**Background**

We sell radio-controlled toys through two large retail chains, which reopen the price every spring. For next season they want a remote control combat robot: a humanoid that strides across the floor, raises its arms and fires darts. The handset is a separate purchase.

**Goals**

- Robot of nominal 360 mm height, working from a 2.4 GHz handset, hand gestures and touch, with voice and lights.
- Both arms go from hanging to level in at most 1.5 s.
- Five soft-tipped darts, fired singly from the right hand, at most 1 s apart, reaching a board 1 m away.
- It crosses 1 m of hard floor in at most 8 s, with legs that visibly stride, and copes with 5° slopes.
- The head can be turned by hand.

**Constraints**

- Volume: 100,000 a year.
- Factory cost: USD 16 without handset, with 2% off each year.
- Packing space, standing with arms down: 400 mm high, 370 mm wide, 150 mm deep.
- Mass: at most 1.4 kg.
- Supply: 3.7 V nominal, rechargeable; 20 minutes of driving, and a charge in at most 3 hours from a 5 V USB source. The robot must not be able to run while charging.
- Toy safety to EN 71-1. Our own dart limits are at least 57 mm length and at most 0.08 J.
- No wire or gear within reach of a child's finger.
- Children will force the arms and push the robot along. A 10 N push on either hand, at any arm position, must break nothing.
- Indoor use, through the dry and humid months of the year.

## Design

**What the brief asks of the joints**

A hand's far end lies about 147 mm from the shoulder axis, so 10 N there makes 1.5 N m. I size the legs for the full 1.4 kg, or 14 N. On a 5° slope that needs 14 × sin 5° = 1.2 N of thrust, 0.6 N a foot.

**Striding without powered hips**

1. *Wheels in the feet, passive legs.* A true walker stands on one leg, 56 mm from the middle. At 1.4 kg its hip needs 14 × 0.056 = 0.78 N m sideways, over twice what my shoulder drive peaks at, and it needs more driven joints besides. I doubt that this fits USD 16. Instead each foot has driven wheels, and slowing the feet in turn swings the legs.

2. *Parallelogram legs.* With a rigid leg, 15° of swing would lift one end of the 87 mm wheelbase by 23 mm. A red ABS link, 14 mm behind the hip and knee axes, keeps each shin upright. The thigh is 60 mm long, so a foot moves 15.5 mm each way.

3. *A preloaded spring centres each hip.* Its rate is 1.76 N/mm; squeezed 2 mm at 12.5 mm radius it holds 44 N mm, 88 for both while the legs stand side by side. The body, about 1 kg above the knees in a 1.4 kg robot, needs 9.9 × sin 5° × 60 = 52 N mm on the slope. A stride starts at 44 / 60 = 0.7 N at the foot and ends at 1.9 N.

**One motor, two gearboxes**

4. *The same 130-size brushed motor five times,* with 3.7 mN m at stall, rated at a third of that. Each turns a single-start worm on a 24-tooth wheel. The worm's lead angle is 4.8°, below the 6.2° friction angle that goes with its assumed 43% efficiency, so it holds without a brake.

| Axis | Ratio | Needs | Rated | Speed |
|---|---|---|---|---|
| Foot wheels, 25 mm | 67:1 | 1.9 + 0.6 = 2.5 N, striding uphill | 2.7 N | 0.16 m/s |
| Shoulder | 422:1 | 0.15 N m | 0.20 N m | 120°/s |
| Dart drum | 370:1 | 0.10 N m | 0.18 N m | 0.44 s a shot |

The shoulder's need takes a 165 g arm (estimated) wholly at the forearm's middle, 91 mm from the axis. Feet and launcher share one gearbox, which saves a set of moulds.

5. *Acetal against nylon in every gear mesh.* Like plastics wear each other faster. In closed acetal cases, worm wheels and idle gears run on 2 mm steel pins.

**Arms that a child will force**

6. *A toothed clutch in each shoulder.* A rigid shaft would pass the 1.5 N m to gear teeth that I estimate bear 0.9. The sprung coupling slips at 0.35 N m greased and 0.63 at a friction of 0.3. At the ends of the swing, 10° back and 100° forward, sectors on the flanges meet: 1.5 N m at 21 mm is 71 N on 15 mm², or 5 MPa.

7. *The axis tilts 22°, outer end up,* following the slope of the chest. The price is aim: with the arm at 100° the darts fly level, but 24° across the robot's front, so it must turn to face its target.

**Five shots from one spring**

8. *A revolving drum.* Five fixed barrels would need five springs and latches. Here one motor turns the drum; five ramps lift one striker by 5 mm and drop it on the next dart. The spring works from 2 to 10.8 N, so it stores 6.4 × 5 = 32 mJ. Even if all of it reached the dart, that is under half the limit. Wire stress is about 480 MPa.

9. *Darts 65 mm long,* with ABS shafts and bonded TPE cups. An O-ring on the drum's hub clicks into a groove in each.

10. *0.5 mm of play round the drum.* The nylon journal is 29.8 mm across; 1% of swelling in humid months takes 0.3 mm.

**Power that can't run while it charges**

11. *A battery module that lifts out of the backpack.* A charging socket in the body would need an interlock. The module carries its own charger, and its USB socket faces the backpack's floor, so it is reached only when the module is out. The 600 mAh cell gives 6 A; all five motors starting together draw 3.7 V / 0.73 Ω = 5.1 A.

12. *Wires stay inside.* Arm leads pass through the hollow shoulder journals, foot leads through hips and knees, head leads through the neck. A wire that crosses a joint has 15 mm of slack, which lies in the torso. Ribs pinch them in neck, upper arms and shins, all but the leads to the shoulder pods' touch plates.

Bought parts: motors, cell, speaker, switches, hand lamp, O-rings, pins, screws, connectors and capacitors.

**Making**

- *Shells, ABS:* injection moulded, 2 mm walls. Each body splits along a seam, so its halves leave two-plate moulds without slides. That asks for 0.7° of draft, and 3° on windows where the mould faces shut on each other.
- *Gears, cases, wheels:* moulded acetal or PA6. Only the worm needs a slide, for its bore.
- *Visor, lens, ears, hand dome:* moulded polycarbonate, from polished moulds.
- *Tyres, dart cups:* moulded TPE. The gesture receiver's hood is cut from TPE tube.
- *Shafts:* 2 mm steel, knurled where parts are pressed on.
- *Springs* coiled, brass touch plates stamped, foam pads die cut, circuit boards etched and populated.

**Assembly and service**

1. Build and grease the five gearboxes.
2. Close the legs round pelvis, springs, links and foot drives, the arms round launcher and hand lamp, and the head round speaker and ears.
3. Lay the front torso face down; fit lens, main board, shoulder drives and home switches.
4. Lay in legs, head and arms, and plug in their leads.
5. Plug in the battery lead, close the back with five screws, then close the shoulder rings.
6. Slide in the battery module and load the darts.

For service, the rings come off first, then the five screws. Every lead unplugs from the main board.

**Check against the brief**

- Height, nominal 360 mm: met, 363 mm over the crest.
- Handset, gestures, touch, voice and lights: to be tested; the main board carries radio, infrared sensors, touch detectors and amplifier.
- Head turned by hand: met, 40° each way.
- Packing space: met, 363 × 331 × 136 mm.
- Mass: met by estimate, 1.12 kg; to be weighed.
- Arms to level in 1.5 s: met by calculation, 100° / 96°/s = 1.04 s, at the speed that the level arm's 0.15 N m leaves.
- Shot interval: met by calculation, 0.44 s.
- Dart length and energy: met, 65 mm and at most 32 mJ.
- Dart reach of 1 m: to be tested. If 20 mJ reaches a 1.6 g dart it leaves at 5 m/s and falls 0.3 m in about 1.2 m.
- 1 m in 8 s: to be tested. With both feet at full speed it takes 6 s; striding, it takes 7.6 s if the slower foot keeps 60% of its speed, but 12 s if the feet stop in turn. So the controller has to slow each foot in turn to 60% and never stop it; a full swing from one foot ahead to the other then takes 62 mm / 64 mm/s = 1 s.
- 5° slope: by calculation the hip springs suffice with the legs side by side, and so does the thrust: 0.6 N of the rated 2.7 N a foot, or 2.5 N, barely within it, if the legs stride. Facing uphill the centre of mass, estimated 179 mm up, moves 16 mm toward a rear axle 21 mm behind the hips. To be tested; a low heel is there to catch a rock backwards. With the legs apart the two preloads cancel, and the body sags downhill and can use up the 5 mm left. The controller therefore needs a handset command that brings the legs side by side, then runs both feet together uphill, at the price of the stride, and takes 1 s to bring them to speed or to rest: 5 mm under a mass 179 mm up allow only 9.8 × 5 / 179 = 0.27 m/s², or 0.16 m/s in 0.6 s. The hips have no sensor, so how the command finds the legs' middle position, perhaps by timing from a hip stop, has to be worked out.
- Driving time: to be tested; 0.6 Ah / 1.45 A = 25 minutes, with up to 0.25 A for controller, radio and sensors.
- Charge: to be tested; 0.6 Ah / 0.28 A = 2.1 hours plus the final taper.
- No running on charge: met; the module's supply pins part within 6 mm of lift, its USB socket clears the backpack only after 56 mm.
- 10 N on a hand: clutch and stops hold by calculation; a sideways push, which bends the trapped flanges, has still to be calculated. To be tested, because the roots of the trapped flanges are sharp; they need a radius, which isn't in the model yet.
- Pushed along: not met yet. The feet have no clutch. A tyre pair under half of 14 N slides by 7 N, against about 15 N estimated for the teeth, but a child who leans on the robot can exceed that. Before release each driven axle therefore needs a slip coupling to its gear, which gives way between the 2.5 N that a foot must push and those 15 N; its form, inside the gearbox that feet and launcher share, and its setting have to be worked out and tested, and it adds to the cost. The model doesn't have these couplings yet.
- Finger access and EN 71-1: to be tested.
- Humid months: drum play allows for them by calculation. 1% on the drum's 33 mm toothed rim takes 0.12 mm from a backlash of 0.1 mm, but the swollen drum can still move 0.1 mm away from its pinion, which gives 0.07 mm back; to be tested.
- Cost: not costed; USD 16 and the yearly 2% off aren't shown until parts are quoted and mould cavities for 100,000 a year are counted. Passive hips, one motor type, the shared gearbox and slide-free shell moulds serve it.

Moves are timed without encoders, so a weak battery shortens them; the shoulders reset at their home switches.

design.py (build123d, millimetres) builds the pieces and their assembly, and ends with product, the parts list, where each made piece names the folder of its shop programs. Its other words: bodies: what moves as one, the first standing still; joins: how the copies of a body hold; joints: a tree, each at 0 in the pose drawn; holds_by: the pair that keeps a setting, or hand, or load; flexible: thin and springy; stops: copies that meet at the end of a range; loops: pins that close a linkage; couples: gears, screws, belts and cables; followers: pushed along until they touch; rolls: how it runs on the floor; springs: their two ends; cables: drawn only; order: each copy with the way it comes from, and how far; show: about six seconds of the product at work; comes_out: pulls right out; along: threaded on before the wire is fixed; window: a spring in windows of both bodies; bends: pressed aside as the other moves; yearly: how many are made in a year; spec: the ratings, loads, sizes and flows of such a product; drives: what moves each axis; tools: tool points with their payload. Part 1 of 4:

FILE: design.py
"""Remote control combat robot, 360 mm: moulded shells, five worm drives, parallelogram legs and a five-shot dart drum."""

import math
from functools import cache

from build123d import *


# The robot faces +y. Every moulded piece is drawn with its mould opening along z, and shells part at z = 0.
# Head, torso and arm shells are drawn from behind (x across, y up, z to the rear); leg shells from the side (x forward, y up).

# Moulding
WALL = 2
RIB = 1.2  # at its tip
DRAFT = 0.7
WINDOW = 3  # draft of a window's edge, on which cavity and core shut
FILLET, RIB_ROOT = 1, 0.5  # inside corners between walls, and at the root of a rib
CONE = 6  # draft of a ring-shaped face that stands across the parting
TALL = 50  # above any shell
PLAY = 0.2

# Screws and their bosses
SCREW_D, SCREW_L = 2.6, 8
SCREW_HOLE, PILOT_D, PILOT_L = 2.9, 2.1, 18
BOSS_D, WELL_D, COLUMN_D = 5.5, 5.3, 7.8
SPIGOT_D, SPIGOT_H, SEAT_H = 4.6, 1, 3
FLANGE_SCREW_D, BOARD_SCREW_L, SWITCH_SCREW_L = 9, 7, 10
CASE_SCREW_D, CASE_SCREW_L = 2.2, 16

# Head. Rows: height, half width, depth behind, depth in front
HEAD_ROWS = [(305, 21.5, 20.5, 20.5), (313.5, 29.2, 25.1, 26.5), (344, 29.6, 25.5, 28)]  # a crease runs round the chin
BROW_ROWS = [(341, 30.4, 26.6, 29.2), (354, 30.6, 27.2, 30), (358, 26.5, 23.2, 26)]  # and round the crown
CREST_W, CREST_TOP, CREST_DEEP, CREST_EDGE = 24, 363, 19, 1.5
HEAD_SCREWS = [(-21.6, 348), (21.6, 348), (0, 299.3)]
EAR_Z, EAR_X, EAR_BOSS_R, EAR_R, EAR_H, EAR_FOOT = 331, 32.8, 18.5, 13.8, 4.2, -4.15
EAR_FLANGE, EAR_FILLET = 1.8, 0.5
SPEAKER_D, SPEAKER_Z, SPEAKER_SEAT = 28, 327.3, 19.5
SOUND_HOLE_D, SOUND_RINGS = 2, (6.2, 11.5)
NECK_R, NECK_FOOT, NECK_FLANGE_R, NECK_FLANGE = 19.3, 290.7, 18.5, 287.8
NECK_RING_Z, NECK_RING_BORE, NECK_RING_CORD, NECK_SQUEEZE = 289.3, 28, 2, 0.3  # friction ring
NECK_TURN, NECK_LUG_R, NECK_LUG_ARC = 40, 22, 15  # a lug on each side, this many degrees either way from the seam
FACE = [(-23.5, 344, 3), (-23.5, 323, 4), (-12, 309.5, 3), (12, 309.5, 3), (23.5, 323, 4), (23.5, 344, 3)]
VISOR = [(-22.5, 342.5, 3), (-22.5, 328, 3), (-7, 324, 3), (0, 326.5, 3), (7, 324, 3), (22.5, 328, 3), (22.5, 342.5, 3)]
FACE_DEEP, VISOR_R, VISOR_H = 30.5, 62, 6.5
EYE_X, EYE_Z, VISOR_SCREW_X, EYE_BOARD_DEEP = 8, 334.5, 17.5, 24
EYE_BOARD = (41.5, 14)

# Torso. Rows as for the head
CHEST_ROWS = [(229, 51.5, 35, 40), (240, 53.5, 36, 42), (262, 51, 36, 42), (283, 43.5, 34, 38), (294, 34.5, 29.5, 31), (299.5, 26.5, 23, 23)]
CHEST_SLOPES = (0.52, -0.17)  # the chest plate's lower edge sweeps up to the spine, and the collar falls away
RIBCAGE_ROWS = [(222, 42, 31, 37), (229, 49.5, 32.5, 38), (240, 50.5, 33.5, 39.5), (258, 47, 33, 39)]
WAIST_ROWS = [(205, 38.6, 28, 34.5), (212, 39.5, 28.5, 35), (232, 43, 30, 36)]
BELT_ROWS = [(193.5, 44, 30, 36), (204, 45.3, 31, 37), (210.5, 40.5, 29.5, 36)]
TORSO_SCREWS = [(-27, 293.3), (27, 293.3), (-36.1, 201), (36.1, 201), (0, 176.3)]
SHIELD = [(-31.3, 200), (-31.3, 162, 9), (-13, 150, 36), (13, 150, 36), (31.3, 162, 9), (31.3, 200)]
SHIELD_R, SHIELD_Z, SHIELD_DEEP = 90, 188, 32.5
SHIELD_BAND = [(29.5, 180), (12, 173.5), (3.5, 154.5), (6, 154), (14, 165.5), (29.5, 172)]
PECTORAL = [(20, 281, 3), (9, 278, 2), (21, 262, 6), (20, 252, 2), (41, 250, 4), (39, 275, 5)]
LENS_Z, LENS_R, LENS_FLANGE, BEZEL_R, BEZEL_DEEP = 256, 12, 1.3, 17.5, 45
HOOD_D, HOOD_WALL, HOOD_L = 11, 1, 17.5  # a black sleeve from board to lens shields the gesture receiver from its emitters
BUCKLE, BUCKLE_DEEP = [(-14, 222, 3), (-12, 203, 3), (12, 203, 3), (14, 222, 3)], 39
BOARD_W, BOARD_H, BOARD_T, BOARD_Z, BOARD_DEEP = 50, 65, 1.6, 240, 27  # main board: middle height, and its rear face
BOARD_HOLES, BOARD_CORNER = [(-17, -14), (17, -14), (-21.5, 29), (21.5, 29)], 2
SOCKETS = {"battery": (0, -13), "head": (0, -3), "right arm": (-16, -28), "left arm": (16, -28), "right shoulder": (-17.5, -20.5),
           "left shoulder": (17.5, -20.5),
           "right foot": (-5.6, -19.5), "left foot": (5.6, -19.5)}  # JST PH, and XH for the battery, on the board's rear face
SOCKET_PITCH, SUPPLY_PITCH, EYE_PADS = 2, 2.5, (0, -4)
SWITCH_Z, SWITCH_TRAVEL, SWITCH_PITCH, SWITCH_HOLE = 213.5, 4, 4.7, 1.6

# Backpack and battery module
PACK_W, PACK_FOOT, PACK_SEAM, PACK_TOP, PACK_CORNER = 58.6, 193, 270.5, 282, 9
PACK_BASE, PACK_DEEP, PACK_EDGE = 36.8, 48.3, 3
PACK_SCREWS = [(x, y) for x in (-23, 23) for y in (203, 262)]
TORSO_SPRUE = (23, 246)  # under the backpack, beside the module's rail
MODULE_W, MODULE_FOOT, MODULE_WALL, MODULE_LID, MODULE_FILLET = 35.2, 214, 1.3, 1.2, 0.6
MODULE_GATE_X, GATE_RELIEF = 10.5, (4.5, 3.6)  # the case is gated on its foot, over a notch in the backpack's floor
CELL = (30, 41.5, 5)
CELL_Z, PLUG_PITCH, PLUG_PIN, PLUG_H, SOCKET_H = 252, 2.54, 0.64, 2.5, 8.5
PLUG_PINS = 4  # minus, plus, plus, minus: two pins a pole, and no wrong way round
CHARGER, CHARGER_Z, CHARGER_PEGS, CHARGER_PEG_D = (30, 14), 222.6, [(-12, 4), (12, 4)], 2  # the module's charging board
USB_X, USB_MOUTH = -10.1, (8.6, 3.1)  # Micro-USB B socket in the module's foot, reached when the module is out
CHARGE_LAMP, CELL_PADS = (-7.5, 1.5), [(0, 5.1), (6, 5.1)]  # on the charging board
PAD, PAD_Z, PAD_SQUEEZE = (12, 7, 2), 232, 0.6  # two foam pads grip the module

# Shoulder. Places on its axis count outward from the ring's inner face
SHOULDER_AT, SHOULDER_TILT = (53.3, 273), 22
SHOULDER_RANGE, LEFT_ARM_POSE = (-10, 100), 17
SOCKET_R, RING_R, RING_WAIST_R, RING_W = 33.2, 35.2, 34, 12.4
RING_SCREWS = [(-28.6, 4.4), (28.6, 4.4)]
JOURNAL_R, FLANGE_R, STOP_FACES, RING_RIB_X = 20, 23.6, (4.8, 7.6), 9
GEARBOX_AT, DOG_AT, COUPLING_AT, COUPLING_END, POD_WEB = -38, -17.5, -13, 23, 19
CLUTCH_R, CLUTCH_TEETH, CLUTCH_TOOTH_H, CLUTCH_FLANK, CLUTCH_TOOTH_R = 9, 6, 1, 35, (6, 8.6)
SPLINE_AF, SHAFT_COLLAR_D, SHAFT_PILOT_D, CLUTCH_SPRING_L = 6, 9, 5.2, 10
COUPLING_D, COUPLING_FLOOR, COUPLING_KEY_W, COUPLING_KEY_R, COUPLING_TRAVEL = 14, 3.6, 2.4, 9, 1.5
HOME_SWITCH_AT, HOME_LOBE_R, LEAF_TRAVEL = -23.9, 11.1, 1

# Pod: rows are (place on the shoulder axis, top, bottom, depth)
POD_ROWS = [(12.8, -32.8, 33, 33), (19, -36.6, 36.4, 33), (33, -41, 40, 32.5), (49, -38.8, 38, 31), (62, -30.5, 26, 26.5), (69, -20.5, 8, 17),
            (71.5, -14, -3, 8)]
POD_OUTLINE = [(30, 235), (100.5, 235), (97, 263), (109, 305), (122, 318), (122, 340), (30, 340)]
POD_ALMOND = [(57.5, 311, 0.8), (84, 294, 43), (110.5, 312.5, 0.8), (84, 337, 31)]
POD_SCREWS = [(100.7, 312.3), (65.6, 300.4), (81.6, 259.2)]
POD_PEGS, PEG_D = [(84, 294), (88.5, 272.5)], 4
POD_PLATE_AT, POD_PLATE_DEEP, POD_PLATE_TILT = (86, 321.9), 7.5, 19  # a flat under the crown takes the touch plate

# Upper arm
BALL_AT, BALL_R, BALL_TOP, BALL_MOUTH = (88.5, 283), 29, 307, 26.8
ELBOW_AT, ELBOW_R, TUBE_R = (87.5, 236), 41.5, 17.3
UPPER_ARM_SCREW = (122.5, 258.5)
WRIST_R = 13  # the groove that the forearm closes on

# Forearm: profiles are (height, radius)
FOREARM_X, FOREARM_FOOT, CUFF_TOP, CUFF_R = 129, 175.5, 240, 20.3
BARREL = [(175.5, 30.3), (182, 32.3), (198, 33.5), (212, 33), (222, 31.8), (230, 28.8), (235, 24.8)]
GUARD = [(174, 34.2), (198, 36.6), (228, 34.8), (252, 29.4), (275.5, 20.4)]
GUARD_PLATE = [(147, 176.2), (142, 184), (130, 192), (129, 219), (147.5, 233), (147, 250), (143.5, 272.5), (170, 276.5), (170, 176.2)]
GUARD_ROOM = [(148.5, 184), (143, 186), (132, 193.2), (131, 218), (146.4, 229.8), (146.2, 250), (141.5, 278), (172, 278), (172, 184)]
GUARD_FREE, GUARD_EDGE = 233, 0.6  # above this height the guard stands free, and its edges are rounded
INNER_PLATE = [(90, 180.5), (107.5, 179.5), (108.5, 188), (117.5, 195), (117.5, 208), (110.5, 213), (109, 230), (90, 230)]
INNER_STEP = [(90, 228), (108, 228), (110.5, 233.5), (90, 233.5)]
RIGHT_FOREARM_SCREWS, LEFT_FOREARM_SCREWS = [(156.5, 230.5), (158, 190), (109, 199)], [(154, 223.5), (155.5, 190), (107.5, 205)]
HAND_R, HAND_FLANGE_R, HAND_FLANGE, HAND_TOP = 23.3, 25.3, 177.8, 179.6
DOME_TIP, LAMP_Z = 158.5, 188

# Launcher
COLLAR_FOOT, COLLAR_FOOT_R = 157.6, 20.3
MUZZLE_R, MUZZLE_FACE, NOZZLE_D, NOZZLE_TIP = 17, 152, 8, 145
DARTS, DART_CIRCLE, DART_D, DART_TAIL_D, DART_TIP, DART_L = 5, 9.6, 4.5, 3.6, 117, 65
CUP_D, CUP_LIP_D, CUP_L, CUP_GRIP = 7.4, 10.4, 17, 11
DECK, RIM_TOP, RAMP_R, RAMP_W, RAMP_START, RAMP_TOP, RAMP_END = 180, 184.1, 14.2, 2.4, 22, -32, -36
DART_RING_BORE, DART_RING_CORD, DART_RING_Z = 11.5, 2, 175.6  # an O-ring on the drum's hub clicks into a groove of each dart
DRUM_HUB_D, DART_GROOVE = 11.8, 0.2
DART_BEADS, DART_BEAD_PITCH = 3, 3.4
DRUM_JOURNAL_R, DRUM_JOURNAL_END, THRUST, THRUST_W = 14.9, 172.5, 178.5, 2.3
DRUM_PLAY = 0.5  # the nylon journal swells in room air
STRIKER_X, STRIKER_W, STRIKER_T, STRIKER_H, STRIKER_FOOT_D, STROKE = 12, 11.2, 11.2, 8, 3.8, 5
STRIKER_CORNER, STRIKER_FLOOR, STRIKER_LOW, STRIKER_STOP, LAUNCHER_Z = 2.5, 1.4, 189.5, 203.5, 214.9
STRIKER_GATE_X = 2.2  # clear of the rib that guides it
SEAT_T, SEAT_TONGUE, SEAT_LEAD_IN = 1.7, 7, 1.2  # the striker spring's seat
PINION_Z, PINION_W, PINION_L, PINION_SHAFT_L = DECK + 0.1, 4.6, 7.5, 43.5
PINION_HUB_D, PINION_BEARING, PINION_ROOM_R = 4.6, (185.3, 187.3), 4.6  # the hub runs in a notched rib

# Legs. Rows: height, rear, front, half width
LEG_X, HIP_Z, KNEE_Z, LINK_BACK, STRIDE = 56, 171, 111, 14, 15
PELVIS_W, PELVIS_D, PELVIS_TOP, CROTCH_R, CROTCH_Z = 31.6, 21, 197, 39, 182.3
PELVIS_SCREWS = [(-10, 202), (3, 202)]
TIE_Z, TIE_D, TIE_END, TIE_SOCKET_D = 160, 9, 24.6, 12.4  # at the crotch a socket in each shield holds both pelvis halves together
LEAD_SLOT = (5.6, 7.2)  # passes a two-pin JST PH plug
TRUNNION_D, TRUNNION_STEP, TRUNNION_TIP_D, TRUNNION_END = 11, 42, 7, 52
SOCKET_D, SOCKET_END, LINK_PIN_D, LINK_EYE_D, LINK_W, LINK_TOP_FACES, LINK_MIDDLE = 9, 42, 4, 8, 14, (-8.5, 2.5), -3
HIP_SPRING_R, HIP_SPRING_L, HIP_SPRING_D, HIP_WIRE_X, CAP_SEAT = 12.5, 14, 5.6, 13, 3.5
DRUM_R, DRUM_OUT, DRUM_IN, BAND_R, HIP_CAP_R, HIP_CAP_OUT = 21, 17.5, 23.5, 25.5, 21.7, 25.3
CAP_KEY, CAP_KEY_R = (8, RIB), 14  # two keys keep the cap from turning
THIGH_ROWS = [(119, -24, 21, 20.8), (128, -26.5, 23.5, 22), (142, -27, 24, 22.4), (156, -25, 22, 20.5), (170, -19.6, 17, 12)]
THIGH_SCREWS = [(-21.8, 139.5), (14, 139)]
KNEE_R, KNEE_GAP, KNEE_OUT, KNEE_PIN_D, TONGUE_R = 19, 14.6, 29, 9, 9.3
KNEE_BLOCK = [(-24, 112.6, 1.6), (-26, 105, 13), (-23, 97, 1.6), (22, 97, 1.6), (25, 105, 13), (23, 112.6, 1.6)]
KNEE_BLOCK_W, KNEE_BLOCK_EDGE = 16.6, 1.2
CALF_ROWS = [(56, -26, 25, 26), (70, -27.5, 27, 28), (88, -26, 27, 26.8), (102, -21.2, 21.7, 20.6)]
CALF_PLATE = [(60, 15), (65, 13.5), (91, 17), (100, 21)]  # height, half width
ANKLE_Z, ANKLE_R, ANKLE_W = 53.5, 30, 35.5
FOOT_ROWS = [(21.5, -43, 82, 39.3), (30, -42, 75, 37.7), (38, -39.5, 52, 35.3), (46, -31, 26, 32)]
HEEL_BLOCK = [(-20, 55.5, 3), (-34, 54.5, 3), (-44, 44, 3), (-44.5, 31.5, 3), (-20, 31.5, 3)]
HEEL_BLOCK_W, HEEL_BLOCK_EDGE = 12.6, 2
SHIN_SCREWS = [(-21, 58.2), (17, 84), (42, 31)]
SOLE_ROWS = [(2.5, -45, 84, 41.8), (7, -48, 87, 45), (20.5, -46.3, 85, 42.6)]  # the low heel catches the robot if it rocks back over its wheels
SOLE_TAB, SOLE_TAB_W = [(-19, 17), (-15, 28, 1.5), (9, 28, 1.5), (15, 17)], 39.8
SOLE_SCREWS = [(-38.5, 10.5), (13, 11), (50, 11)]
SOLE_MOUTH, FOOT_WIDEST = (-37, 40, 23), -8  # rear, front and half width of the opening that the foot hooks into
AXLE_X, TYRE_D, WHEEL_D, WHEEL_W, WHEEL_IN, AXLE_L, FOOT_DRIVE_TILT = -21, 25, 20, 8, 11.5, 42, 55
IDLER_X, IDLER_D, IDLER_W, IDLER_IN = 66, 14, 6, 9

# Gearboxes: the motor lies along x with its front at x = 0, and the gears turn about z
MODULE, BACKLASH, PINION, PINION_SHIFT = 0.5, 0.1, 10, 0.3
WORM_WHEEL, IDLE_WHEEL, OUTPUT_WHEEL, AXLE_WHEEL, DRUM_PINION, DRUM_WHEEL = 24, 40, 44, 28, 12, 66
WORM_D, WORM_FROM, WORM_TO = 6, 3, 12
PIN_D, PIN_L, PRESS, PIN_PLAY = 2, 16, 0.08, 0.15  # what is pressed on sits on a knurl
CASE_WALL, CASE_IN, CASE_OUT, CASE_FILLET, CASE_BOSS_D = 1.5, 7.7, 9.2, 0.75, 5.7
WORM_WHEEL_W, UPPER_LEVEL, OUTPUT_LEVEL, OUTPUT_JOURNAL_D = 2.2, (3.75, 6.15), (-3.4, 3.3), 10
OUTPUT_WEB = 2.4
MOTOR_D, MOTOR_FLATS, MOTOR_L, MOTOR_BOSS_D, MOTOR_TAG_Y, MOTOR_TAG_L = 20.1, 15.1, 25, 6.1, 6.6, 3
DRIVE_CASE = [(-26.6, 11.8, 2.5), (-26.6, -15.5, 8), (17, -18.3, 14), (26.7, -9.5, 9), (26.7, 0.5, 9), (9, 11.8, 8)]
DRIVE_SCREWS, DRIVE_EARS, DRIVE_PEGS, DRIVE_MIDDLE = [(-17, -13.1), (8, 7.3)], (15.2, -21.2), [(-21, 4), (-3, -7)], -1.8
SHOULDER_CASE = [(-26.6, 11.8, 2.5), (-26.6, -22, 8), (-17.5, -37, 12), (1, -39, 4), (18.2, -29.5, 10), (18.2, -4, 8), (11, 11.8, 4)]
SHOULDER_SCREWS, SHOULDER_EARS = [(-22.3, -13.3), (8.8, 7.8), (-0.6, -35.7)], (15.2, -42)
MOTOR_RIB_L, DRIVE_RIB_X, SHOULDER_RIB_X = 4, -12, -18  # the rib beside the motor's can; in the shoulder it stands clear of the output gear
EAR_T = 2.4
LEAF_BLOCK, LEAF_HOLE_UP, LEAF_L = (6, 10, 4), 5.5, 12.4  # leaf switch as sold
LEAF_T, BLADE_UP, BLADE_L, STUD_W, CONTACT_GAP = 0.15, 1.4, 9.4, 1, 0.3  # its leaf, and its fixed blade with the contact stud
CRADLE_SPAN, CRADLE_H = 4.8, 1.6
MOTOR_STALL, MOTOR_RPM, WORM_EFFICIENCY, SPUR_EFFICIENCY, GREASED = 0.0037, 13000, 0.43, 0.95, 0.15  # torque in N m; GREASED: friction
VOLTS, IDLE_AMPS, USUAL_AMPS, STALL_AMPS = 3.7, 0.15, 0.45, 1.9
MOTOR_OHMS, LIMIT_OHMS, PATH_OHMS = VOLTS / STALL_AMPS, 1, 0.35  # winding; a bridge's series resistor; fuse, transistors and leads
CAPACITOR_D, CAPACITOR_L, CAPACITOR_LEAD_D = 2.3, 3.8, 0.45  # as sold
WIRE_D, SUPPLY_WIRE_D, WIRE_GRIP = 1, 1.3, 0.85  # ribs of both halves pinch the wires to this
HEAD_GRIP_Z, ARM_GRIP_Z, SHIN_GRIP_Z = 305, 246, 85
TOUCH_PLATE, TOUCH_CORNER, TOUCH_EYE, TOUCH_EYE_D = (15, 11, 0.3), 1.5, (0, -3), 1.2

UP = (Align.CENTER, Align.CENTER, Align.MIN)
DOWN = (Align.CENTER, Align.CENTER, Align.MAX)
TAPER = math.tan(math.radians(DRAFT))
SHOULDER = Location((*SHOULDER_AT, 0), (0, 0, SHOULDER_TILT - 90))  # in a shell's drawing: y along the axis, x downward
FOREARM = Pos(FOREARM_X, 0)
EARS = Pos(0, EAR_Z) * Rot(0, 0, 90)


def polar(radius, angle, about=(0, 0)):
    return about[0] + radius * math.cos(math.radians(angle)), about[1] + radius * math.sin(math.radians(angle))


def spot(place):
    return place.position.X, place.position.Y


def mesh_distance(pinion, wheel):
    return MODULE * ((pinion + wheel) / 2 + PINION_SHIFT)


WORM_WHEEL_AT = (8.5, -(WORM_D + MODULE * WORM_WHEEL) / 2)
AXLE_WAY, IDLE_WAY, OUTPUT_WAY = 26, -104, -173  # from each gear to the next
AXLE_AT = polar(mesh_distance(PINION, AXLE_WHEEL), AXLE_WAY, WORM_WHEEL_AT)
IDLE_AT = polar(mesh_distance(PINION, IDLE_WHEEL), IDLE_WAY, WORM_WHEEL_AT)
OUTPUT_AT = polar(mesh_distance(PINION, OUTPUT_WHEEL), OUTPUT_WAY, IDLE_AT)
FOOT_DRIVE = Pos(AXLE_X, TYRE_D / 2) * Rot(0, 0, 180 + FOOT_DRIVE_TILT) * Pos(-AXLE_AT[0], -AXLE_AT[1])  # in the shin's drawing
SHOULDER_DRIVE = SHOULDER * Plane((0, GEARBOX_AT, 0), (0, 0, -1), (0, -1, 0)).location * Pos(-OUTPUT_AT[0], -OUTPUT_AT[1])  # in the torso's drawing
LAUNCHER_MIDDLE = math.sqrt(mesh_distance(DRUM_PINION, DRUM_WHEEL) ** 2 - (AXLE_AT[0] - DRIVE_MIDDLE) ** 2) + AXLE_AT[1]
LAUNCHER_DRIVE = FOREARM * Plane((0, LAUNCHER_Z, 0), (0, 0, 1), (0, 1, 0)).location * Pos(-DRIVE_MIDDLE, -LAUNCHER_MIDDLE)  # in the forearm's drawing
HOME_SWITCH = SHOULDER * Pos(LEAF_TRAVEL - HOME_LOBE_R, HOME_SWITCH_AT) * Rot(0, 0, 90)
SHOT_SWITCH = FOREARM * Pos(-1.8, RIM_TOP + STROKE - LEAF_TRAVEL, -2) * Rot(0, 180, 0)
SHOULDER_MOUNTS = [spot(SHOULDER_DRIVE * Pos(OUTPUT_AT[0], y)) for y in SHOULDER_EARS]
LAUNCHER_MOUNTS = [spot(LAUNCHER_DRIVE * Pos(DRIVE_MIDDLE, y)) for y in DRIVE_EARS]
JOURNAL_END, SPRING_SEAT = GEARBOX_AT + CASE_OUT + 1.3, COUPLING_AT + COUPLING_FLOOR  # on the shoulder axis
SHAFT_END = SPRING_SEAT + CLUTCH_SPRING_L
RAMP_SLOPE = STROKE / (RAMP_R * math.sin(math.radians(RAMP_START - RAMP_TOP)))
# At rest the striker stands half way up a ramp
STRIKER_LIFT = RAMP_SLOPE * RAMP_R * math.sin(math.radians(RAMP_START)) + STRIKER_FOOT_D / 2 * (math.hypot(1, RAMP_SLOPE) - 1)
STRIKER_SEAT = STRIKER_LOW + STRIKER_LIFT + STRIKER_FLOOR
HIP_SPRING_X = PELVIS_W + 0.3
MODULE_RIM = PACK_BASE + PLAY + MODULE_LID  # cell and charging board lie on the lid, at this depth
PLUG_DEEP, PLUG_W = MODULE_RIM + BOARD_T + PLUG_PITCH / 2, PLUG_PINS * PLUG_PITCH
PLUG_PLACES = [PLUG_PITCH * ((PLUG_PINS - 1) / 2 - k) for k in range(PLUG_PINS)]

# Coil springs: wire, outer diameter, active turns, free and fitted length
HIP_SPRING = (0.6, HIP_SPRING_D, 6, 16, HIP_SPRING_L)  # its preload keeps the body upright on a 10 degree slope, and is light enough for the feet to start a stride
CLUTCH_SPRING = (1.1, 9, 4, 14.4, CLUTCH_SPRING_L)
STRIKER_SPRING = (0.8, 8.6, 5, 13.7, STRIKER_STOP - 0.04 - STRIKER_SEAT)  # 2 to 11 N and 32 mJ a shot; the wide coil keeps the wire under 500 MPa


# Forms that the mouldings share


def outline_at(outline, z, inset):
    """The outline of corners (x, y) or (x, y, radius) at the level z, moved inward by inset."""
    corners = [Vector(*corner[:2]) for corner in outline]
    rounds = [corner[2] if len(corner) > 2 else 0 for corner in outline]
    turn = math.copysign(1, sum(a.cross(b).Z for a, b in zip(corners, corners[1:] + corners[:1])))
    bends = []
    for before, corner, after, radius in zip(corners[-1:] + corners[:-1], corners, corners[1:] + corners[:1], rounds):
        into, out = (corner - before).normalized(), (after - corner).normalized()
        corner += Vector(0, 0, turn).cross(into + out) * inset / (1 + into.dot(out)) + Vector(0, 0, z)
        radius = radius and max(radius - inset * math.copysign(1, turn * into.cross(out).Z), 0.3)
        half = math.radians(into.get_angle(out)) / 2
        leg, bulge = radius * math.tan(half), radius * (1 / math.cos(half) - 1)
        bends.append((corner - into * leg, corner + (out - into).normalized() * bulge, corner + out * leg) if radius else (corner,))
    edges = []
    for bend, following in zip(bends, bends[1:] + bends[:1]):
        if len(bend) > 1:
            edges.append(Edge.make_three_point_arc(*bend))
        edges.append(Edge.make_line(bend[-1], following[0]))
    return Wire(edges)


def prism(outline, start=0, end=TALL, inset=0, draft=DRAFT):
    """A drafted extrusion: the outline holds at start and narrows toward end, or widens if draft is negative."""
    shrink = abs(end - start) * math.tan(math.radians(draft))
    return Solid.make_loft([outline_at(outline, start, inset), outline_at(outline, end, inset + shrink)], ruled=True)


def rounded(block, radius):
    """The block with the edges of its top face rounded. Inside a wall that is thicker than the radius they stay sharp."""
    return block.fillet(radius, block.faces().sort_by(Axis.Z)[-1].edges()) if radius > 0 else block


def lump(outline, depth, wall=0, edge=0, draft=DRAFT):
    """A drafted block whose top edges have the radius edge; with wall, the room inside it, whose corners are rounded."""
    if wall:
        outline, edge = [(x, y, max(radius, wall + 2 * FILLET)) for x, y, radius in outline], max(edge - wall, FILLET)
    return rounded(prism(outline, 0, depth - wall, wall, draft), edge)


def eased(room, *ends):
    """The room inside a body, with its corners rounded at the lower end (0), the upper end (-1) or both."""
    faces = room.faces().sort_by(Axis.Y)
    return room.fillet(FILLET, [edge for end in ends for edge in faces[end].edges() if edge.center().Z > 1])


def rectangle(x0, y0, x1, y1, radius=0):
    return [(x0, y0, radius), (x1, y0, radius), (x1, y1, radius), (x0, y1, radius)]


def flipped(outline):
    return [(-x, *rest) for x, *rest in outline]


def rib(x0, y0, x1, y1, tip=0, root=TALL):
    """A rib that grows from its tip toward the wall."""
    return prism(rectangle(x0, y0, x1, y1), tip, root, draft=-DRAFT)


def peg(d, start, end, at=(0, 0), draft=DRAFT):
    """A drafted round: d across at start, narrower toward end, or wider if draft is negative."""
    way = Plane((*at, start), (0, 1, 0), (0, 0, end - start))
    return Solid.make_cone(d / 2, d / 2 - abs(end - start) * math.tan(math.radians(draft)), abs(end - start), way)


def post(d, tip, at=(0, 0), root=TALL):
    return peg(d, tip, root, at, -DRAFT)


def turned(profile):
    """Half a body of revolution about y, from points (y, radius). Steps are coned for draft, and so are ends that have no step to a bore."""
    true = [(profile[0][0], 0), *profile, (profile[-1][0], 0)]
    points = [list(point) for point in true]
    for k, ((y0, r0), (y1, r1)) in enumerate(zip(true, true[1:])):
        if y0 == y1 and (r0 * r1 or [y for y, _ in profile].count(y0) == 1):
            points[k + (r1 > r0)][0] += (r1 - r0) * math.tan(math.radians(CONE))
    return Solid.revolve(Face(Wire.make_polygon([(-r, y) for y, r in points])), 180, Axis.Y)


def sector(inner, outer, start, end, arc):
    """Part of a ring about y, with drafted flat ends, that rises from the parting on the -x side through the angle arc."""
    section_of_ring = Face(Wire.make_polygon([(-inner, start - 1), (-outer, start - 1), (-outer, end + 1), (-inner, end + 1)]))
    return Solid.revolve(section_of_ring, arc, Axis.Y) & prism(rectangle(-TALL, start, TALL, end))


def spindle(profile, wall=0):
    """Half a smooth body of revolution about y through points (y, radius), with drafted flat ends."""
    curve = Edge.make_spline([(-r, y) for y, r in profile])
    side = [curve @ t + Vector(0, 0, -wall).cross(curve % t) for t in (k / 8 for k in range(9))]
    side = [side[0] - (curve % 0) * 3, *side, side[-1] + (curve % 1) * 3]
    back = Wire.make_polygon([side[-1], (0, side[-1].Y), (0, side[0].Y), side[0]], close=False)
    solid = Solid.revolve(Face(Wire([Edge.make_spline(side), *back.edges()])), 180, Axis.Y)
    return solid & prism(rectangle(-TALL, profile[0][0], TALL, profile[-1][0]), inset=wall)


def ball(radius, at):
    return Pos(*at) * Rot(0, 0, 90) * Solid.revolve(Face(Wire([Edge.make_three_point_arc((0, -radius), (-radius, 0), (0, radius)),
                                                               Edge.make_line((0, radius), (0, -radius))])), 180, Axis.Y)


def crown(radius, top, at=(0, 0)):
    """A spherical cap whose highest point is at the level top."""
    return Pos(0, 0, top - radius) * ball(radius, at)


def glide(rows, y):
    """The sizes at the height y, on curves that pass through the rows and never overshoot them."""
    rates = [[(v - u) / (b[0] - a[0]) for u, v in zip(a, b)] for a, b in zip(rows, rows[1:])]
    slopes = [rates[0], *([2 * p * q / (p + q) if p * q > 0 else 0 for p, q in zip(a, b)] for a, b in zip(rates, rates[1:])), rates[-1]]
    k = min(max(sum(row[0] <= y for row in rows) - 1, 0), len(rows) - 2)
    step = rows[k + 1][0] - rows[k][0]
    t = min(max((y - rows[k][0]) / step, 0), 1)
    return [(1 + 2 * t) * (1 - t) ** 2 * a + t * (1 - t) ** 2 * step * p + t * t * (3 - 2 * t) * b + t * t * (t - 1) * step * q
            for a, b, p, q in zip(rows[k], rows[k + 1], slopes[k], slopes[k + 1])]


def body(rows, wall=0, full=0.8, slopes=(0.015, -0.015), widest=None, ruled=False):
    """Half a sculpted body, lofted along y through rows (y, x0, x1, depth); with wall, the room inside it.
    full: 0.55 gives elliptic sections, 1 nearly square ones. slopes: how the two ends lean. widest: the x of the deepest line."""
    first, last = rows[0][0] + wall * math.hypot(1, slopes[0]), rows[-1][0] - wall * math.hypot(1, slopes[1])
    if ruled:
        heights = [first, *(row[0] for row in rows[1:-1]), last]
    else:
        heights = [first + (last - first) * (0.5 - 0.5 * math.cos(math.pi * k / 10) + k / 10) / 2 for k in range(11)]
    sections = []
    for y in heights:
        near = [(glide(rows, y + wall * math.sin(a)), wall * math.cos(a)) for a in (math.radians(k) for k in range(-85, 86, 5))]
        least = min if wall >= 0 else max
        x0, x1, deep = (way * least(way * row[i] - reach for row, reach in near) for i, way in ((1, -1), (2, 1), (3, 1)))
        slope = slopes[0] + (slopes[1] - slopes[0]) * (y - first) / (last - first)
        middle = (x0 + x1) / 2 if widest is None else widest
        arcs = [[(x, 0), (x + math.copysign(0.03 * deep, middle - x), full * deep), (middle + full * (x - middle), deep), (middle, deep)] for x in (x0, x1)]
        curves = [Edge.make_bezier(*[(x, y + slope * z, z) for x, z in arc]) for arc in (arcs[0], arcs[1][::-1])]
        sections.append(Wire([*curves, Edge.make_line((x1, y, 0), (x0, y, 0))]))
    skin = [face for face in Solid.make_loft(sections, ruled).faces() if face.center().Z > 0.01]
    rim = Wire([edge for face in skin for edge in face.edges() if edge.center().Z < 1e-4])
    return Solid(Shell([*skin, Face(rim)])).fix()


def centred(rows, front):
    return [(y, -half, half, depths[front]) for y, half, *depths in rows]


def both_sides(shape):
    return [shape, shape.mirror(Plane.YZ)]


def columns(places):
    """Inside the half that the screws enter: the columns round their wells."""
    return [post(COLUMN_D, 0, at) for at in places]


def wells(places):
    """The wells, screw holes and locating sockets in those columns."""
    return [post(WELL_D, SEAT_H, at, TALL + 1).fuse(peg(SCREW_HOLE, SEAT_H, 0, at), peg(SPIGOT_D + PLAY, SPIGOT_H, -1, at, -DRAFT)) for at in places]


def bosses(places, tip=0, root=TALL):
    """Screw bosses with cored pilot holes."""
    return [post(BOSS_D, tip, at, root) - peg(PILOT_D, tip, tip + math.copysign(PILOT_L, root - tip), at, 0.55) for at in places]


def spigots(places):
    """The boss tips that locate one half in the other."""
    return [peg(SPIGOT_D, 0, -SPIGOT_H, at) - peg(PILOT_D, 0, -SPIGOT_H, at, -0.55) for at in places]


def wire_grip(x0, x1, y):
    """With its fellow in the other half, this rib pinches the wires, so that their solder joints take no pull."""
    return rib(x0, y - RIB / 2, x1, y + RIB / 2, WIRE_GRIP / 2)


def leaf_cradle(seat):
    """A leaf switch lies on this boss at the level seat, and the notches of two ribs keep it square."""
    half = LEAF_BLOCK[0] / 2 + 0.05
    with BuildPart() as cradle:
        for y in (LEAF_HOLE_UP - CRADLE_SPAN / 2, LEAF_HOLE_UP + CRADLE_SPAN / 2):
            add(rib(-half - RIB, y - RIB / 2, half + RIB, y + RIB / 2, seat - CRADLE_H))
        add(prism(rectangle(-half, 0, half, LEAF_BLOCK[1]), seat, seat - CRADLE_H - 1, draft=-3), mode=Mode.SUBTRACT)
        add(bosses([(0, LEAF_HOLE_UP)], seat))
    return cradle.part


def close_with_screws(places, entered):
    if entered:
        add(wells(places), mode=Mode.SUBTRACT)
    else:
        add(spigots(places))


# Head


def head_form(wall, front):
    end, r = EAR_X - wall, EAR_BOSS_R - wall
    with BuildPart() as form:
        add([body(centred(HEAD_ROWS, front), wall, 0.74, ruled=True), body(centred(BROW_ROWS, front), wall, 0.76, ruled=True)])
        add(rounded(prism(rectangle(-CREST_W / 2, 335, CREST_W / 2, CREST_TOP, 3), 0, CREST_DEEP - wall, wall, 3), CREST_EDGE - wall))
        if wall:
            add(body(centred([(336, 29.2, 25, 27.4), (349, 29.2, 25, 27.4)], front), wall, 0.74, ruled=True))
        add(EARS * turned([(-end, EAR_R - 1), (-end, r - 3 + wall), (4 - end, r), (end - 4, r), (end, r - 3 + wall), (end, EAR_R - 1)]))
        if front:
            add(prism(FACE, 0, FACE_DEEP - wall, wall))
    return form.part


def neck_form(wall):
    journal, foot = NECK_RING_BORE / 2, NECK_FLANGE - WALL - 0.4
    if wall:
        return turned([(foot - 4, journal - wall), (NECK_FOOT + wall, journal - wall), (NECK_FOOT + wall, NECK_R - wall), (314, NECK_R - wall)])
    return turned([(foot, journal - WALL - 1), (foot, NECK_FLANGE_R), (NECK_FLANGE, NECK_FLANGE_R), (NECK_FLANGE, journal), (NECK_FOOT, journal),
                   (NECK_FOOT, NECK_R), (312, NECK_R)])


def head_half(front):
    visor_screws = [(-VISOR_SCREW_X, EYE_Z), (VISOR_SCREW_X, EYE_Z)]
    ear_seat = EAR_X - WALL
    with BuildPart() as room:
        add([head_form(WALL, front), neck_form(WALL)])
        add(bosses(HEAD_SCREWS) if front else columns(HEAD_SCREWS), mode=Mode.SUBTRACT)
        add(both_sides(wire_grip(4.5, 9, HEAD_GRIP_Z)), mode=Mode.SUBTRACT)
        for way in (-1, 1):  # the ear's flange stands between the wall and this rib
            add(rib(way * (ear_seat - 2.3), EAR_Z - 7, way * (ear_seat - 2.3 - RIB), EAR_Z + 7, 9), mode=Mode.SUBTRACT)
        if front:
            add([post(BOSS_D + 2.8, EYE_BOARD_DEEP, at) for at in visor_screws], mode=Mode.SUBTRACT)
        else:
            add(post(SPEAKER_D + 2.8, SPEAKER_SEAT - 2, (0, SPEAKER_Z)) - peg(SPEAKER_D + PLAY, SPEAKER_SEAT, 0, (0, SPEAKER_Z), -DRAFT)
                - peg(SPEAKER_D - 2.2, SPEAKER_SEAT - 3, TALL, (0, SPEAKER_Z)), mode=Mode.SUBTRACT)
    with BuildPart() as half:
        add([head_form(0, front), neck_form(0)])
        add(room.part, mode=Mode.SUBTRACT)
        add(EARS * turned([(-40, EAR_R + 0.1), (40, EAR_R + 0.1)]) - prism(rectangle(1.5 - ear_seat, 300, ear_seat - 1.5, 360), draft=-DRAFT),
            mode=Mode.SUBTRACT)
        add(both_sides(sector(NECK_FLANGE_R - 3.5, NECK_LUG_R, NECK_FLANGE - WALL + 0.1, NECK_FLANGE - 0.5, NECK_LUG_ARC)))
        close_with_screws(HEAD_SCREWS, not front)
        if front:
            add([post(BOSS_D + PLAY, EYE_BOARD_DEEP, at) for at in visor_screws], mode=Mode.SUBTRACT)
            for way in (-1, 1):  # eye slits behind the visor
                add(prism([(way * 3, EYE_Z - 3, 1), (way * 12, EYE_Z - 2, 1), (way * 12, EYE_Z + 4, 1), (way * 3, EYE_Z + 1, 1)], FACE_DEEP - 3,
                          FACE_DEEP + 1), mode=Mode.SUBTRACT)
            with Locations((0, 316.5, FACE_DEEP)), GridLocations(3.6, 0, 5, 1):  # mouth grille
                Box(1.6, 7, 1.4, mode=Mode.SUBTRACT)
        else:
            with Locations((0, SPEAKER_Z, SPEAKER_SEAT)):
                Cylinder(SOUND_HOLE_D / 2, 10, align=UP, mode=Mode.SUBTRACT)
                for radius in SOUND_RINGS:
                    with PolarLocations(radius, 8):
                        Cylinder(SOUND_HOLE_D / 2, 10, align=UP, mode=Mode.SUBTRACT)
    return half.part


def make_head_rear():
    return head_half(False)


def make_head_front():
    return mirror(head_half(True), Plane.XY)


def make_ear():
    with BuildPart() as ear:
        with BuildSketch(Plane.XZ) as profile:
            Polygon((EAR_R - 1.5, EAR_FOOT), (EAR_R + 1.6, EAR_FOOT), (EAR_R + 1.6, EAR_FOOT + EAR_FLANGE), (EAR_R, EAR_FOOT + EAR_FLANGE), (EAR_R - 0.1, 0.5),
                    (EAR_R - 2, EAR_H - 0.6), (EAR_R - 5, EAR_H), (0, EAR_H), (0, EAR_H - 1.5), (EAR_R - 5.2, EAR_H - 1.5), (EAR_R - 3.1, EAR_H - 1.9),
                    (EAR_R - 1.6, 0.1), align=None)
            fillet(profile.vertices().sort_by_distance((EAR_R, EAR_FOOT + EAR_FLANGE))[0], EAR_FILLET)
            fillet(profile.vertices().sort_by_distance((EAR_R - 3.1, EAR_H - 1.9))[0], 2 * FILLET)
        revolve(axis=Axis.Z)
    return ear.part


def make_visor():
    with BuildPart() as visor:
        for wall, mode in ((0, Mode.ADD), (1.5, Mode.SUBTRACT)):
            sweep_of_face = Pos(0, EYE_Z, VISOR_H - VISOR_R) * Rot(90, 0, 0) * Solid.make_cylinder(VISOR_R - wall, 40, Plane((0, 0, -20)))
            add(prism(VISOR, 0, 10, wall, 3) & sweep_of_face, mode=mode)
        for x in (-VISOR_SCREW_X, VISOR_SCREW_X):
            add(post(BOSS_D, EYE_BOARD_DEEP - FACE_DEEP, (x, EYE_Z), 3.1) - peg(PILOT_D, EYE_BOARD_DEEP - FACE_DEEP, 1.8, (x, EYE_Z), 0.55))
    return visor.part


# Torso


def chest(wall, front):
    return body(centred(CHEST_ROWS, front), wall, 0.8, CHEST_SLOPES)


def shoulder_socket(wall):
    """The torso's shoulder, which ends in a neck and flange that the ring closes on."""
    if wall:
        room = turned([(-45, SOCKET_R - 7), (-22, SOCKET_R - wall), (-wall - 0.2, SOCKET_R - wall), (-wall - 0.2, JOURNAL_R - wall), (11, JOURNAL_R - wall)])
        return SHOULDER * room.fillet(FILLET, [min(room.edges(), key=lambda edge: edge.distance_to((0, -wall, SOCKET_R)))])
    barrel = turned([(-45, SOCKET_R - 5), (-22, SOCKET_R), (5, SOCKET_R)]) & prism(rectangle(-40, -50, 40, -0.1))
    return SHOULDER * (barrel + turned([(-4, JOURNAL_R), (2.3, JOURNAL_R), (2.3, FLANGE_R), (4.5, FLANGE_R), (4.5, JOURNAL_R - 3)]))


def shoulder_stop(front, start, end):
    """Torso and pod each have one on their flange: the front pair meets when the arm is back, the rear pair when it is raised."""
    return sector(JOURNAL_R - 3, FLANGE_R - 0.1, start, end, 90 - abs(SHOULDER_RANGE[not front]) / 2 - 0.05)


def shield_dome(wall):
    return crown(SHIELD_R - wall, SHIELD_DEEP - wall, (0, SHIELD_Z))


def torso_form(wall, front):
    with BuildPart() as form:
        add(chest(wall, front))
        add(body(centred(RIBCAGE_ROWS, front), wall, 0.8))
        add(body(centred(WAIST_ROWS, front), wall, 0.84))
        belt = body(centred(BELT_ROWS, front), wall, 0.82, ruled=True)
        add(eased(belt, 0) if wall else belt)
        add(both_sides(shoulder_socket(wall)))
        if front and not wall:  # the valleys between chest and shoulders
            fillet([edge for edge in form.edges(Select.NEW) if edge.center().Z > 1], FILLET)
        add(prism(SHIELD, inset=wall) & shield_dome(wall))
        if front:
            add(rounded(peg(2 * (BEZEL_R + 4 - wall), 20, BEZEL_DEEP - wall, (0, LENS_Z), 9), wall and FILLET))
            add(lump(BUCKLE, BUCKLE_DEEP, wall))
        else:
            add(rounded(prism(rectangle(-PACK_W / 2, PACK_FOOT, PACK_W / 2, PACK_TOP, PACK_CORNER), PACK_BASE - wall, 0, wall, -DRAFT), wall and FILLET))
    return form.part


def torso_half(front):
    bore = NECK_RING_BORE / 2 + NECK_RING_CORD - NECK_SQUEEZE
    bearing = turned([(NECK_FLANGE - 3, bore), (NECK_FOOT + 3, bore)])
    swept = NECK_LUG_ARC + NECK_TURN + 0.1
    stop = -(NECK_FLANGE_R + 0.5) * math.cos(math.radians(swept))
    with BuildPart() as room:
        add(torso_form(WALL, front))
        add(rib(-NECK_R - 1, NECK_FLANGE + PLAY, NECK_R + 1, NECK_FOOT - 0.1) - bearing, mode=Mode.SUBTRACT)
        neck_stop = rib(stop - WALL, NECK_FLANGE - WALL - 0.5, stop, NECK_FLANGE + 0.5, 12) - sector(10, 30, NECK_FLANGE - 8, NECK_FOOT + 4, swept)
        add(both_sides(neck_stop), mode=Mode.SUBTRACT)
        add(bosses(TORSO_SCREWS) if front else columns(TORSO_SCREWS), mode=Mode.SUBTRACT)
        add(post(TIE_SOCKET_D, PELVIS_D + PLAY, (0, TIE_Z)) - peg(TIE_D + PLAY, PELVIS_D, 30, (0, TIE_Z)), mode=Mode.SUBTRACT)
        if front:
            add(bosses(SHOULDER_MOUNTS + flipped(SHOULDER_MOUNTS), EAR_T / 2), mode=Mode.SUBTRACT)
            add(both_sides(HOME_SWITCH * leaf_cradle(LEAF_BLOCK[2] / 2)), mode=Mode.SUBTRACT)
            add(bosses([(x, BOARD_Z + y) for x, y in BOARD_HOLES], BOARD_DEEP + BOARD_T), mode=Mode.SUBTRACT)
    with BuildPart() as half:
        add(torso_form(0, front))
        add(both_sides(SHOULDER * shoulder_stop(front, 3.4, STOP_FACES[1]).mirror(Plane.YZ)))
        add(both_sides(prism(SHIELD_BAND, SHIELD_DEEP, 0, draft=-DRAFT) & shield_dome(-0.8)))
        if front:
            add(both_sides(prism(PECTORAL) & chest(-1.3, front)))
        add(room.part, mode=Mode.SUBTRACT)
        add(turned([(NECK_FOOT + 0.3, NECK_R + PLAY), (312, NECK_R + PLAY)]), mode=Mode.SUBTRACT)
        add(both_sides(SHOULDER * prism(rectangle(-2, -1, 2, 2), JOURNAL_R - 1, JOURNAL_R + 2.5)))  # keys the ring
        with BuildPart(mode=Mode.PRIVATE) as pelvis_room:
            add(prism(rectangle(-PELVIS_W - 0.1, 140, PELVIS_W + 0.1, PELVIS_TOP + 0.5), PELVIS_D + 0.1, 0, draft=-WINDOW))
            add(columns(TORSO_SCREWS[-1:]) if not front else post(BOSS_D, 0, TORSO_SCREWS[-1]), mode=Mode.SUBTRACT)
        add(pelvis_room.part, mode=Mode.SUBTRACT)
        close_with_screws(TORSO_SCREWS, not front)
        if front:
            add(peg(2 * LENS_R + PLAY, BEZEL_DEEP - 4, TALL, (0, LENS_Z)), mode=Mode.SUBTRACT)
            add(prism(rectangle(-4.5, SWITCH_Z - 2.3, 4.5, SWITCH_Z + 2.3, 0.8), BUCKLE_DEEP - 3, TALL), mode=Mode.SUBTRACT)
        else:
            add([peg(SCREW_HOLE, PACK_BASE - 3, TALL, at) for at in PACK_SCREWS], mode=Mode.SUBTRACT)
            add(prism(rectangle(-6.8, MODULE_FOOT - 13.5, 6.8, MODULE_FOOT - 6, 1), PACK_BASE - 3, TALL), mode=Mode.SUBTRACT)  # passes the battery's JST XH plug
    return half.part


def make_torso_rear():
    return torso_half(False)


def make_torso_front():
    return mirror(torso_half(True), Plane.XY)


def make_chest_lens():
    crest, wall = WALL + 3, 1.5
    with BuildPart() as lens:
        with BuildSketch(Plane.XZ):
            with BuildLine():
                outside = TangentArc((0, crest), (LENS_R - 0.05, WALL + 0.4), tangent=(1, 0))
                inside = TangentArc((0, crest - wall), (LENS_R - wall, WALL - 0.6), tangent=(1, 0))
                Polyline(inside @ 1, (LENS_R - wall + 0.05, -LENS_FLANGE), (LENS_R + 2, -LENS_FLANGE), (LENS_R + 2, 0), (LENS_R, 0), outside @ 1)
                Line(outside @ 0, inside @ 0)
            make_face()
        revolve(axis=Axis.Z)
    return lens.part


def make_sensor_hood():
    with BuildPart() as hood:
        Cylinder(HOOD_D / 2, HOOD_L, align=UP)
        Cylinder(HOOD_D / 2 - HOOD_WALL, HOOD_L, align=UP, mode=Mode.SUBTRACT)
    return hood.part

def ring_half(front):
    web = JOURNAL_R + 0.1
    with BuildPart() as room:
        add(turned([(-4, web), (2.1, web), (2.1, RING_WAIST_R - WALL), (RING_W - 2.1, RING_WAIST_R - WALL), (RING_W - 2.1, web + 0.1),
                    (RING_W + 4, web + 0.1)]))
        add(bosses(RING_SCREWS) if front else columns(RING_SCREWS), mode=Mode.SUBTRACT)
        add(both_sides(rib(RING_RIB_X, 1.5, RING_RIB_X + RIB, RING_W - 1.5, FLANGE_R - 1)), mode=Mode.SUBTRACT)  # they tie the two webs
    with BuildPart() as half:
        add(turned([(-4, RING_R), (0.6, RING_R), (2.4, RING_WAIST_R + 0.3), (5, RING_WAIST_R), (7.6, RING_WAIST_R + 0.4), (9.2, RING_R),
                    (RING_W, SOCKET_R + 0.3), (RING_W + 4, SOCKET_R)]))
        add(prism(rectangle(-40, 0, 40, RING_W)), mode=Mode.INTERSECT)
        add(room.part, mode=Mode.SUBTRACT)
        add(prism(rectangle(-2.1, -1, 2.1, 3), JOURNAL_R + 2.7, 0, draft=-WINDOW), mode=Mode.SUBTRACT)
        close_with_screws(RING_SCREWS, not front)
    return half.part


def make_ring_rear():
    return ring_half(False)


def make_ring_front():
    return mirror(ring_half(True), Plane.XY)


def pack_form(wall):
    with BuildPart() as form:
        add(prism(rectangle(-PACK_W / 2, PACK_FOOT, PACK_W / 2, PACK_TOP, PACK_CORNER), PACK_BASE, PACK_DEEP - wall, wall, 2))
        fillet(form.faces().sort_by(Axis.Z)[-1].edges(), PACK_EDGE - wall)
    return form.part


def make_backpack():
    guide, seat, reach = MODULE_W / 2 + 0.25, MODULE_W / 2 - PAD_SQUEEZE + PAD[2], PAD[0] / 2 + 0.5
    with BuildPart() as rail:  # it guides the module, and steps out round the pad
        add([rib(guide, MODULE_FOOT - 2.5, guide + RIB, PACK_SEAM - 1, PACK_BASE), rib(guide, PAD_Z - reach - RIB, seat + RIB, PAD_Z + reach + RIB, PACK_BASE)])
        add(prism(rectangle(guide - 2, PAD_Z - reach, seat + 0.05, PAD_Z + reach), PACK_BASE, TALL), mode=Mode.SUBTRACT)
    half, under = PLUG_W / 2 + 0.05, MODULE_FOOT - 0.05 - PLUG_H
    with BuildPart() as floor:  # the plug lies in a notch of the floor, and a comb under it takes the push of the module
        add(rib(-guide - 0.5, under, guide + 0.5, MODULE_FOOT - 0.1, PACK_BASE))
        add(rib(-half - RIB, under - RIB, half + RIB, under + 0.5, PLUG_DEEP - PLUG_PITCH / 2))
        add(prism(rectangle(-half, under, half, MODULE_FOOT + 1), PLUG_DEEP + PLUG_PITCH / 2, 30, draft=-DRAFT), mode=Mode.SUBTRACT)
        add([prism(rectangle(x - 0.5, under - 3, x + 0.5, under + 1), PLUG_DEEP + 0.5, 30, draft=-DRAFT) for x in PLUG_PLACES], mode=Mode.SUBTRACT)
        add(prism(rectangle(MODULE_GATE_X - GATE_RELIEF[0] / 2, under - 1, MODULE_GATE_X + GATE_RELIEF[0] / 2, MODULE_FOOT + 1), PACK_BASE + GATE_RELIEF[1], 30,
                  draft=-DRAFT), mode=Mode.SUBTRACT)
    with BuildPart() as room:
        add(pack_form(WALL))
        add(bosses(PACK_SCREWS, PACK_BASE), mode=Mode.SUBTRACT)
        add(both_sides(rail.part), mode=Mode.SUBTRACT)
        add(floor.part, mode=Mode.SUBTRACT)
    with BuildPart() as pack:
        add(pack_form(0))
        add(room.part, mode=Mode.SUBTRACT)
        add(prism(rectangle(-40, 180, 40, PACK_SEAM - 0.1), PACK_BASE, TALL), mode=Mode.INTERSECT)
    return pack.part


def module_outline():
    cap, half = PACK_W / 2 - 0.2, MODULE_W / 2
    return [(-half, MODULE_FOOT, 2), (half, MODULE_FOOT, 2), (half, PACK_SEAM + 0.1), (cap, PACK_SEAM + 0.1), (cap, PACK_TOP - 0.2, PACK_CORNER),
            (-cap, PACK_TOP - 0.2, PACK_CORNER), (-cap, PACK_SEAM + 0.1), (-half, PACK_SEAM + 0.1)]


def make_battery_case():
    rim, back, board = MODULE_RIM, PACK_DEEP - WALL - PLAY, MODULE_RIM + BOARD_T
    with BuildPart() as case:
        add(pack_form(0) & prism(rectangle(-40, PACK_SEAM + 0.1, 40, 300), rim, TALL))
        add(rounded(prism(rectangle(-MODULE_W / 2, MODULE_FOOT, MODULE_W / 2, PACK_SEAM + 6, 2.2), rim, back), MODULE_FILLET + MODULE_WALL))
        add(pack_form(WALL) & prism(rectangle(-40, PACK_SEAM + WALL, 40, 300), rim, TALL), mode=Mode.SUBTRACT)
        add(rounded(prism(rectangle(-MODULE_W / 2, MODULE_FOOT, MODULE_W / 2, PACK_SEAM + 7, 2.2), rim, back - MODULE_WALL, MODULE_WALL), MODULE_FILLET),
            mode=Mode.SUBTRACT)
        add([rib(x - RIB / 2, MODULE_FOOT + 1, x + RIB / 2, MODULE_FOOT + 7, board + PLUG_PITCH, back - 0.5) for x in (-3, 3)])  # they bear on the socket
        add([post(3, board + 0.05, (x, CHARGER_Z + y), back - 0.5) for x, y in CHARGER_PEGS])  # and these on the board
        add(prism(rectangle(USB_X - USB_MOUTH[0] / 2, MODULE_FOOT - 1, PLUG_W / 2 + 0.1, MODULE_FOOT + 1.5), board + USB_MOUTH[1], 30, draft=-WINDOW),
            mode=Mode.SUBTRACT)
        add(peg(1.6, back - 2, TALL, (CHARGE_LAMP[0], CHARGER_Z + CHARGE_LAMP[1])), mode=Mode.SUBTRACT)
        with BuildSketch(Plane.XY.offset(PACK_DEEP)):  # thumb grip: an arrow head and two ribs
            Polygon((-8.5, 276), (8.5, 276), (0, 279), align=None)
            with Locations((0, 274.3), (0, 272.2)):
                Rectangle(19, 1.1)
        extrude(amount=0.6)
    return case.part


def make_battery_pad():
    with BuildPart() as pad:
        Box(*PAD, align=UP)
    return pad.part


def make_battery_lid():
    with BuildPart() as lid:
        add(prism(module_outline(), MODULE_LID, 0))
        for way in (-1, 1):  # tongues locate it for ultrasonic welding; the energy director is left out
            with Locations((way * (MODULE_W / 2 - MODULE_WALL - 0.55), MODULE_FOOT + 8, MODULE_LID)):
                Box(1, 10, 1.2, align=UP)
        add([peg(CHARGER_PEG_D, MODULE_LID, MODULE_LID + BOARD_T - 0.1, (x, CHARGER_Z + y)) for x, y in CHARGER_PEGS])
    return lid.part


# Arms, drawn for the right side


def upper_arm_form(wall):
    with BuildPart() as tube:
        with BuildSketch(Plane((*ELBOW_AT, 0), (1, 0, 0), (0, -1, 0))):
            with Locations((ELBOW_R, 0)):
                Circle(TUBE_R - wall)
            split(bisect_by=Plane.XZ, keep=Keep.BOTTOM)
        revolve(axis=Axis((*ELBOW_AT, 0), (0, 0, 1)), revolution_arc=75)
        add(ball(BALL_R - wall, BALL_AT))
        add(prism(rectangle(50, CUFF_TOP + 0.1, 160, BALL_TOP), inset=wall), mode=Mode.INTERSECT)
    return tube.part


@cache
def pod_form(wall):
    with BuildPart() as form:
        add(SHOULDER * body(POD_ROWS, wall, 0.57))
        add(prism(POD_OUTLINE, inset=wall), mode=Mode.INTERSECT)
        inner = RING_W - 2.1 - PLAY
        if wall:
            add(SHOULDER * turned([(1, JOURNAL_R - wall), (18, JOURNAL_R - wall)]))
        else:
            add(SHOULDER * turned([(inner - 2.2, JOURNAL_R - 3), (inner - 2.2, FLANGE_R), (inner, FLANGE_R), (inner, JOURNAL_R), (17, JOURNAL_R)]))
            add(prism(POD_ALMOND) & SHOULDER * body(POD_ROWS, -1.1, 0.57))
    return form.part


@cache
def pod_half(front):
    bore, key = (COUPLING_D + PLAY) / 2, (COUPLING_KEY_W + PLAY) / 2
    with BuildPart() as notch:  # for the coupling and one of its keys
        add(turned([(POD_WEB - 4, bore), (POD_WEB + 4, bore)]))
        add(prism(rectangle(-key, POD_WEB - 3, key, POD_WEB + 3), COUPLING_KEY_R + PLAY, 1, draft=-DRAFT))
    with BuildPart() as room:
        add(pod_form(WALL))
        add(bosses(POD_SCREWS) if front else columns(POD_SCREWS), mode=Mode.SUBTRACT)
        add(SHOULDER * (rib(-11, POD_WEB - 1, 11, POD_WEB + 1) - notch.part), mode=Mode.SUBTRACT)
        if front:
            (x, y), half_long = POD_PLATE_AT, TOUCH_PLATE[0] / 2 + PLAY
            flat = Plane((x, y, POD_PLATE_DEEP), z_dir=(0, *polar(1, POD_PLATE_TILT)))
            add(rib(x - half_long, y - 10, x + half_long, y + 8, 1.5, 30).split(flat), mode=Mode.SUBTRACT)
    with BuildPart() as half:
        add([pod_form(0), SHOULDER * shoulder_stop(front, STOP_FACES[0], 9)])
        add(room.part, mode=Mode.SUBTRACT)
        add(upper_arm_form(-0.15) & prism(rectangle(90, 230, 160, 320)), mode=Mode.SUBTRACT)
        for at in POD_PEGS:  # they enter the upper arm's ball
            under = math.sqrt(BALL_R ** 2 - math.dist(at, BALL_AT) ** 2)
            add(post(PEG_D, under - 3, at) & SHOULDER * body(POD_ROWS, WALL / 2, 0.57))
        close_with_screws(POD_SCREWS, not front)
    return half.part


def make_right_pod_rear():
    return pod_half(False)


def make_right_pod_front():
    return mirror(pod_half(True), Plane.XY)


def make_left_pod_rear():
    return mirror(make_right_pod_rear(), Plane.YZ)


def make_left_pod_front():
    return mirror(make_right_pod_front(), Plane.YZ)
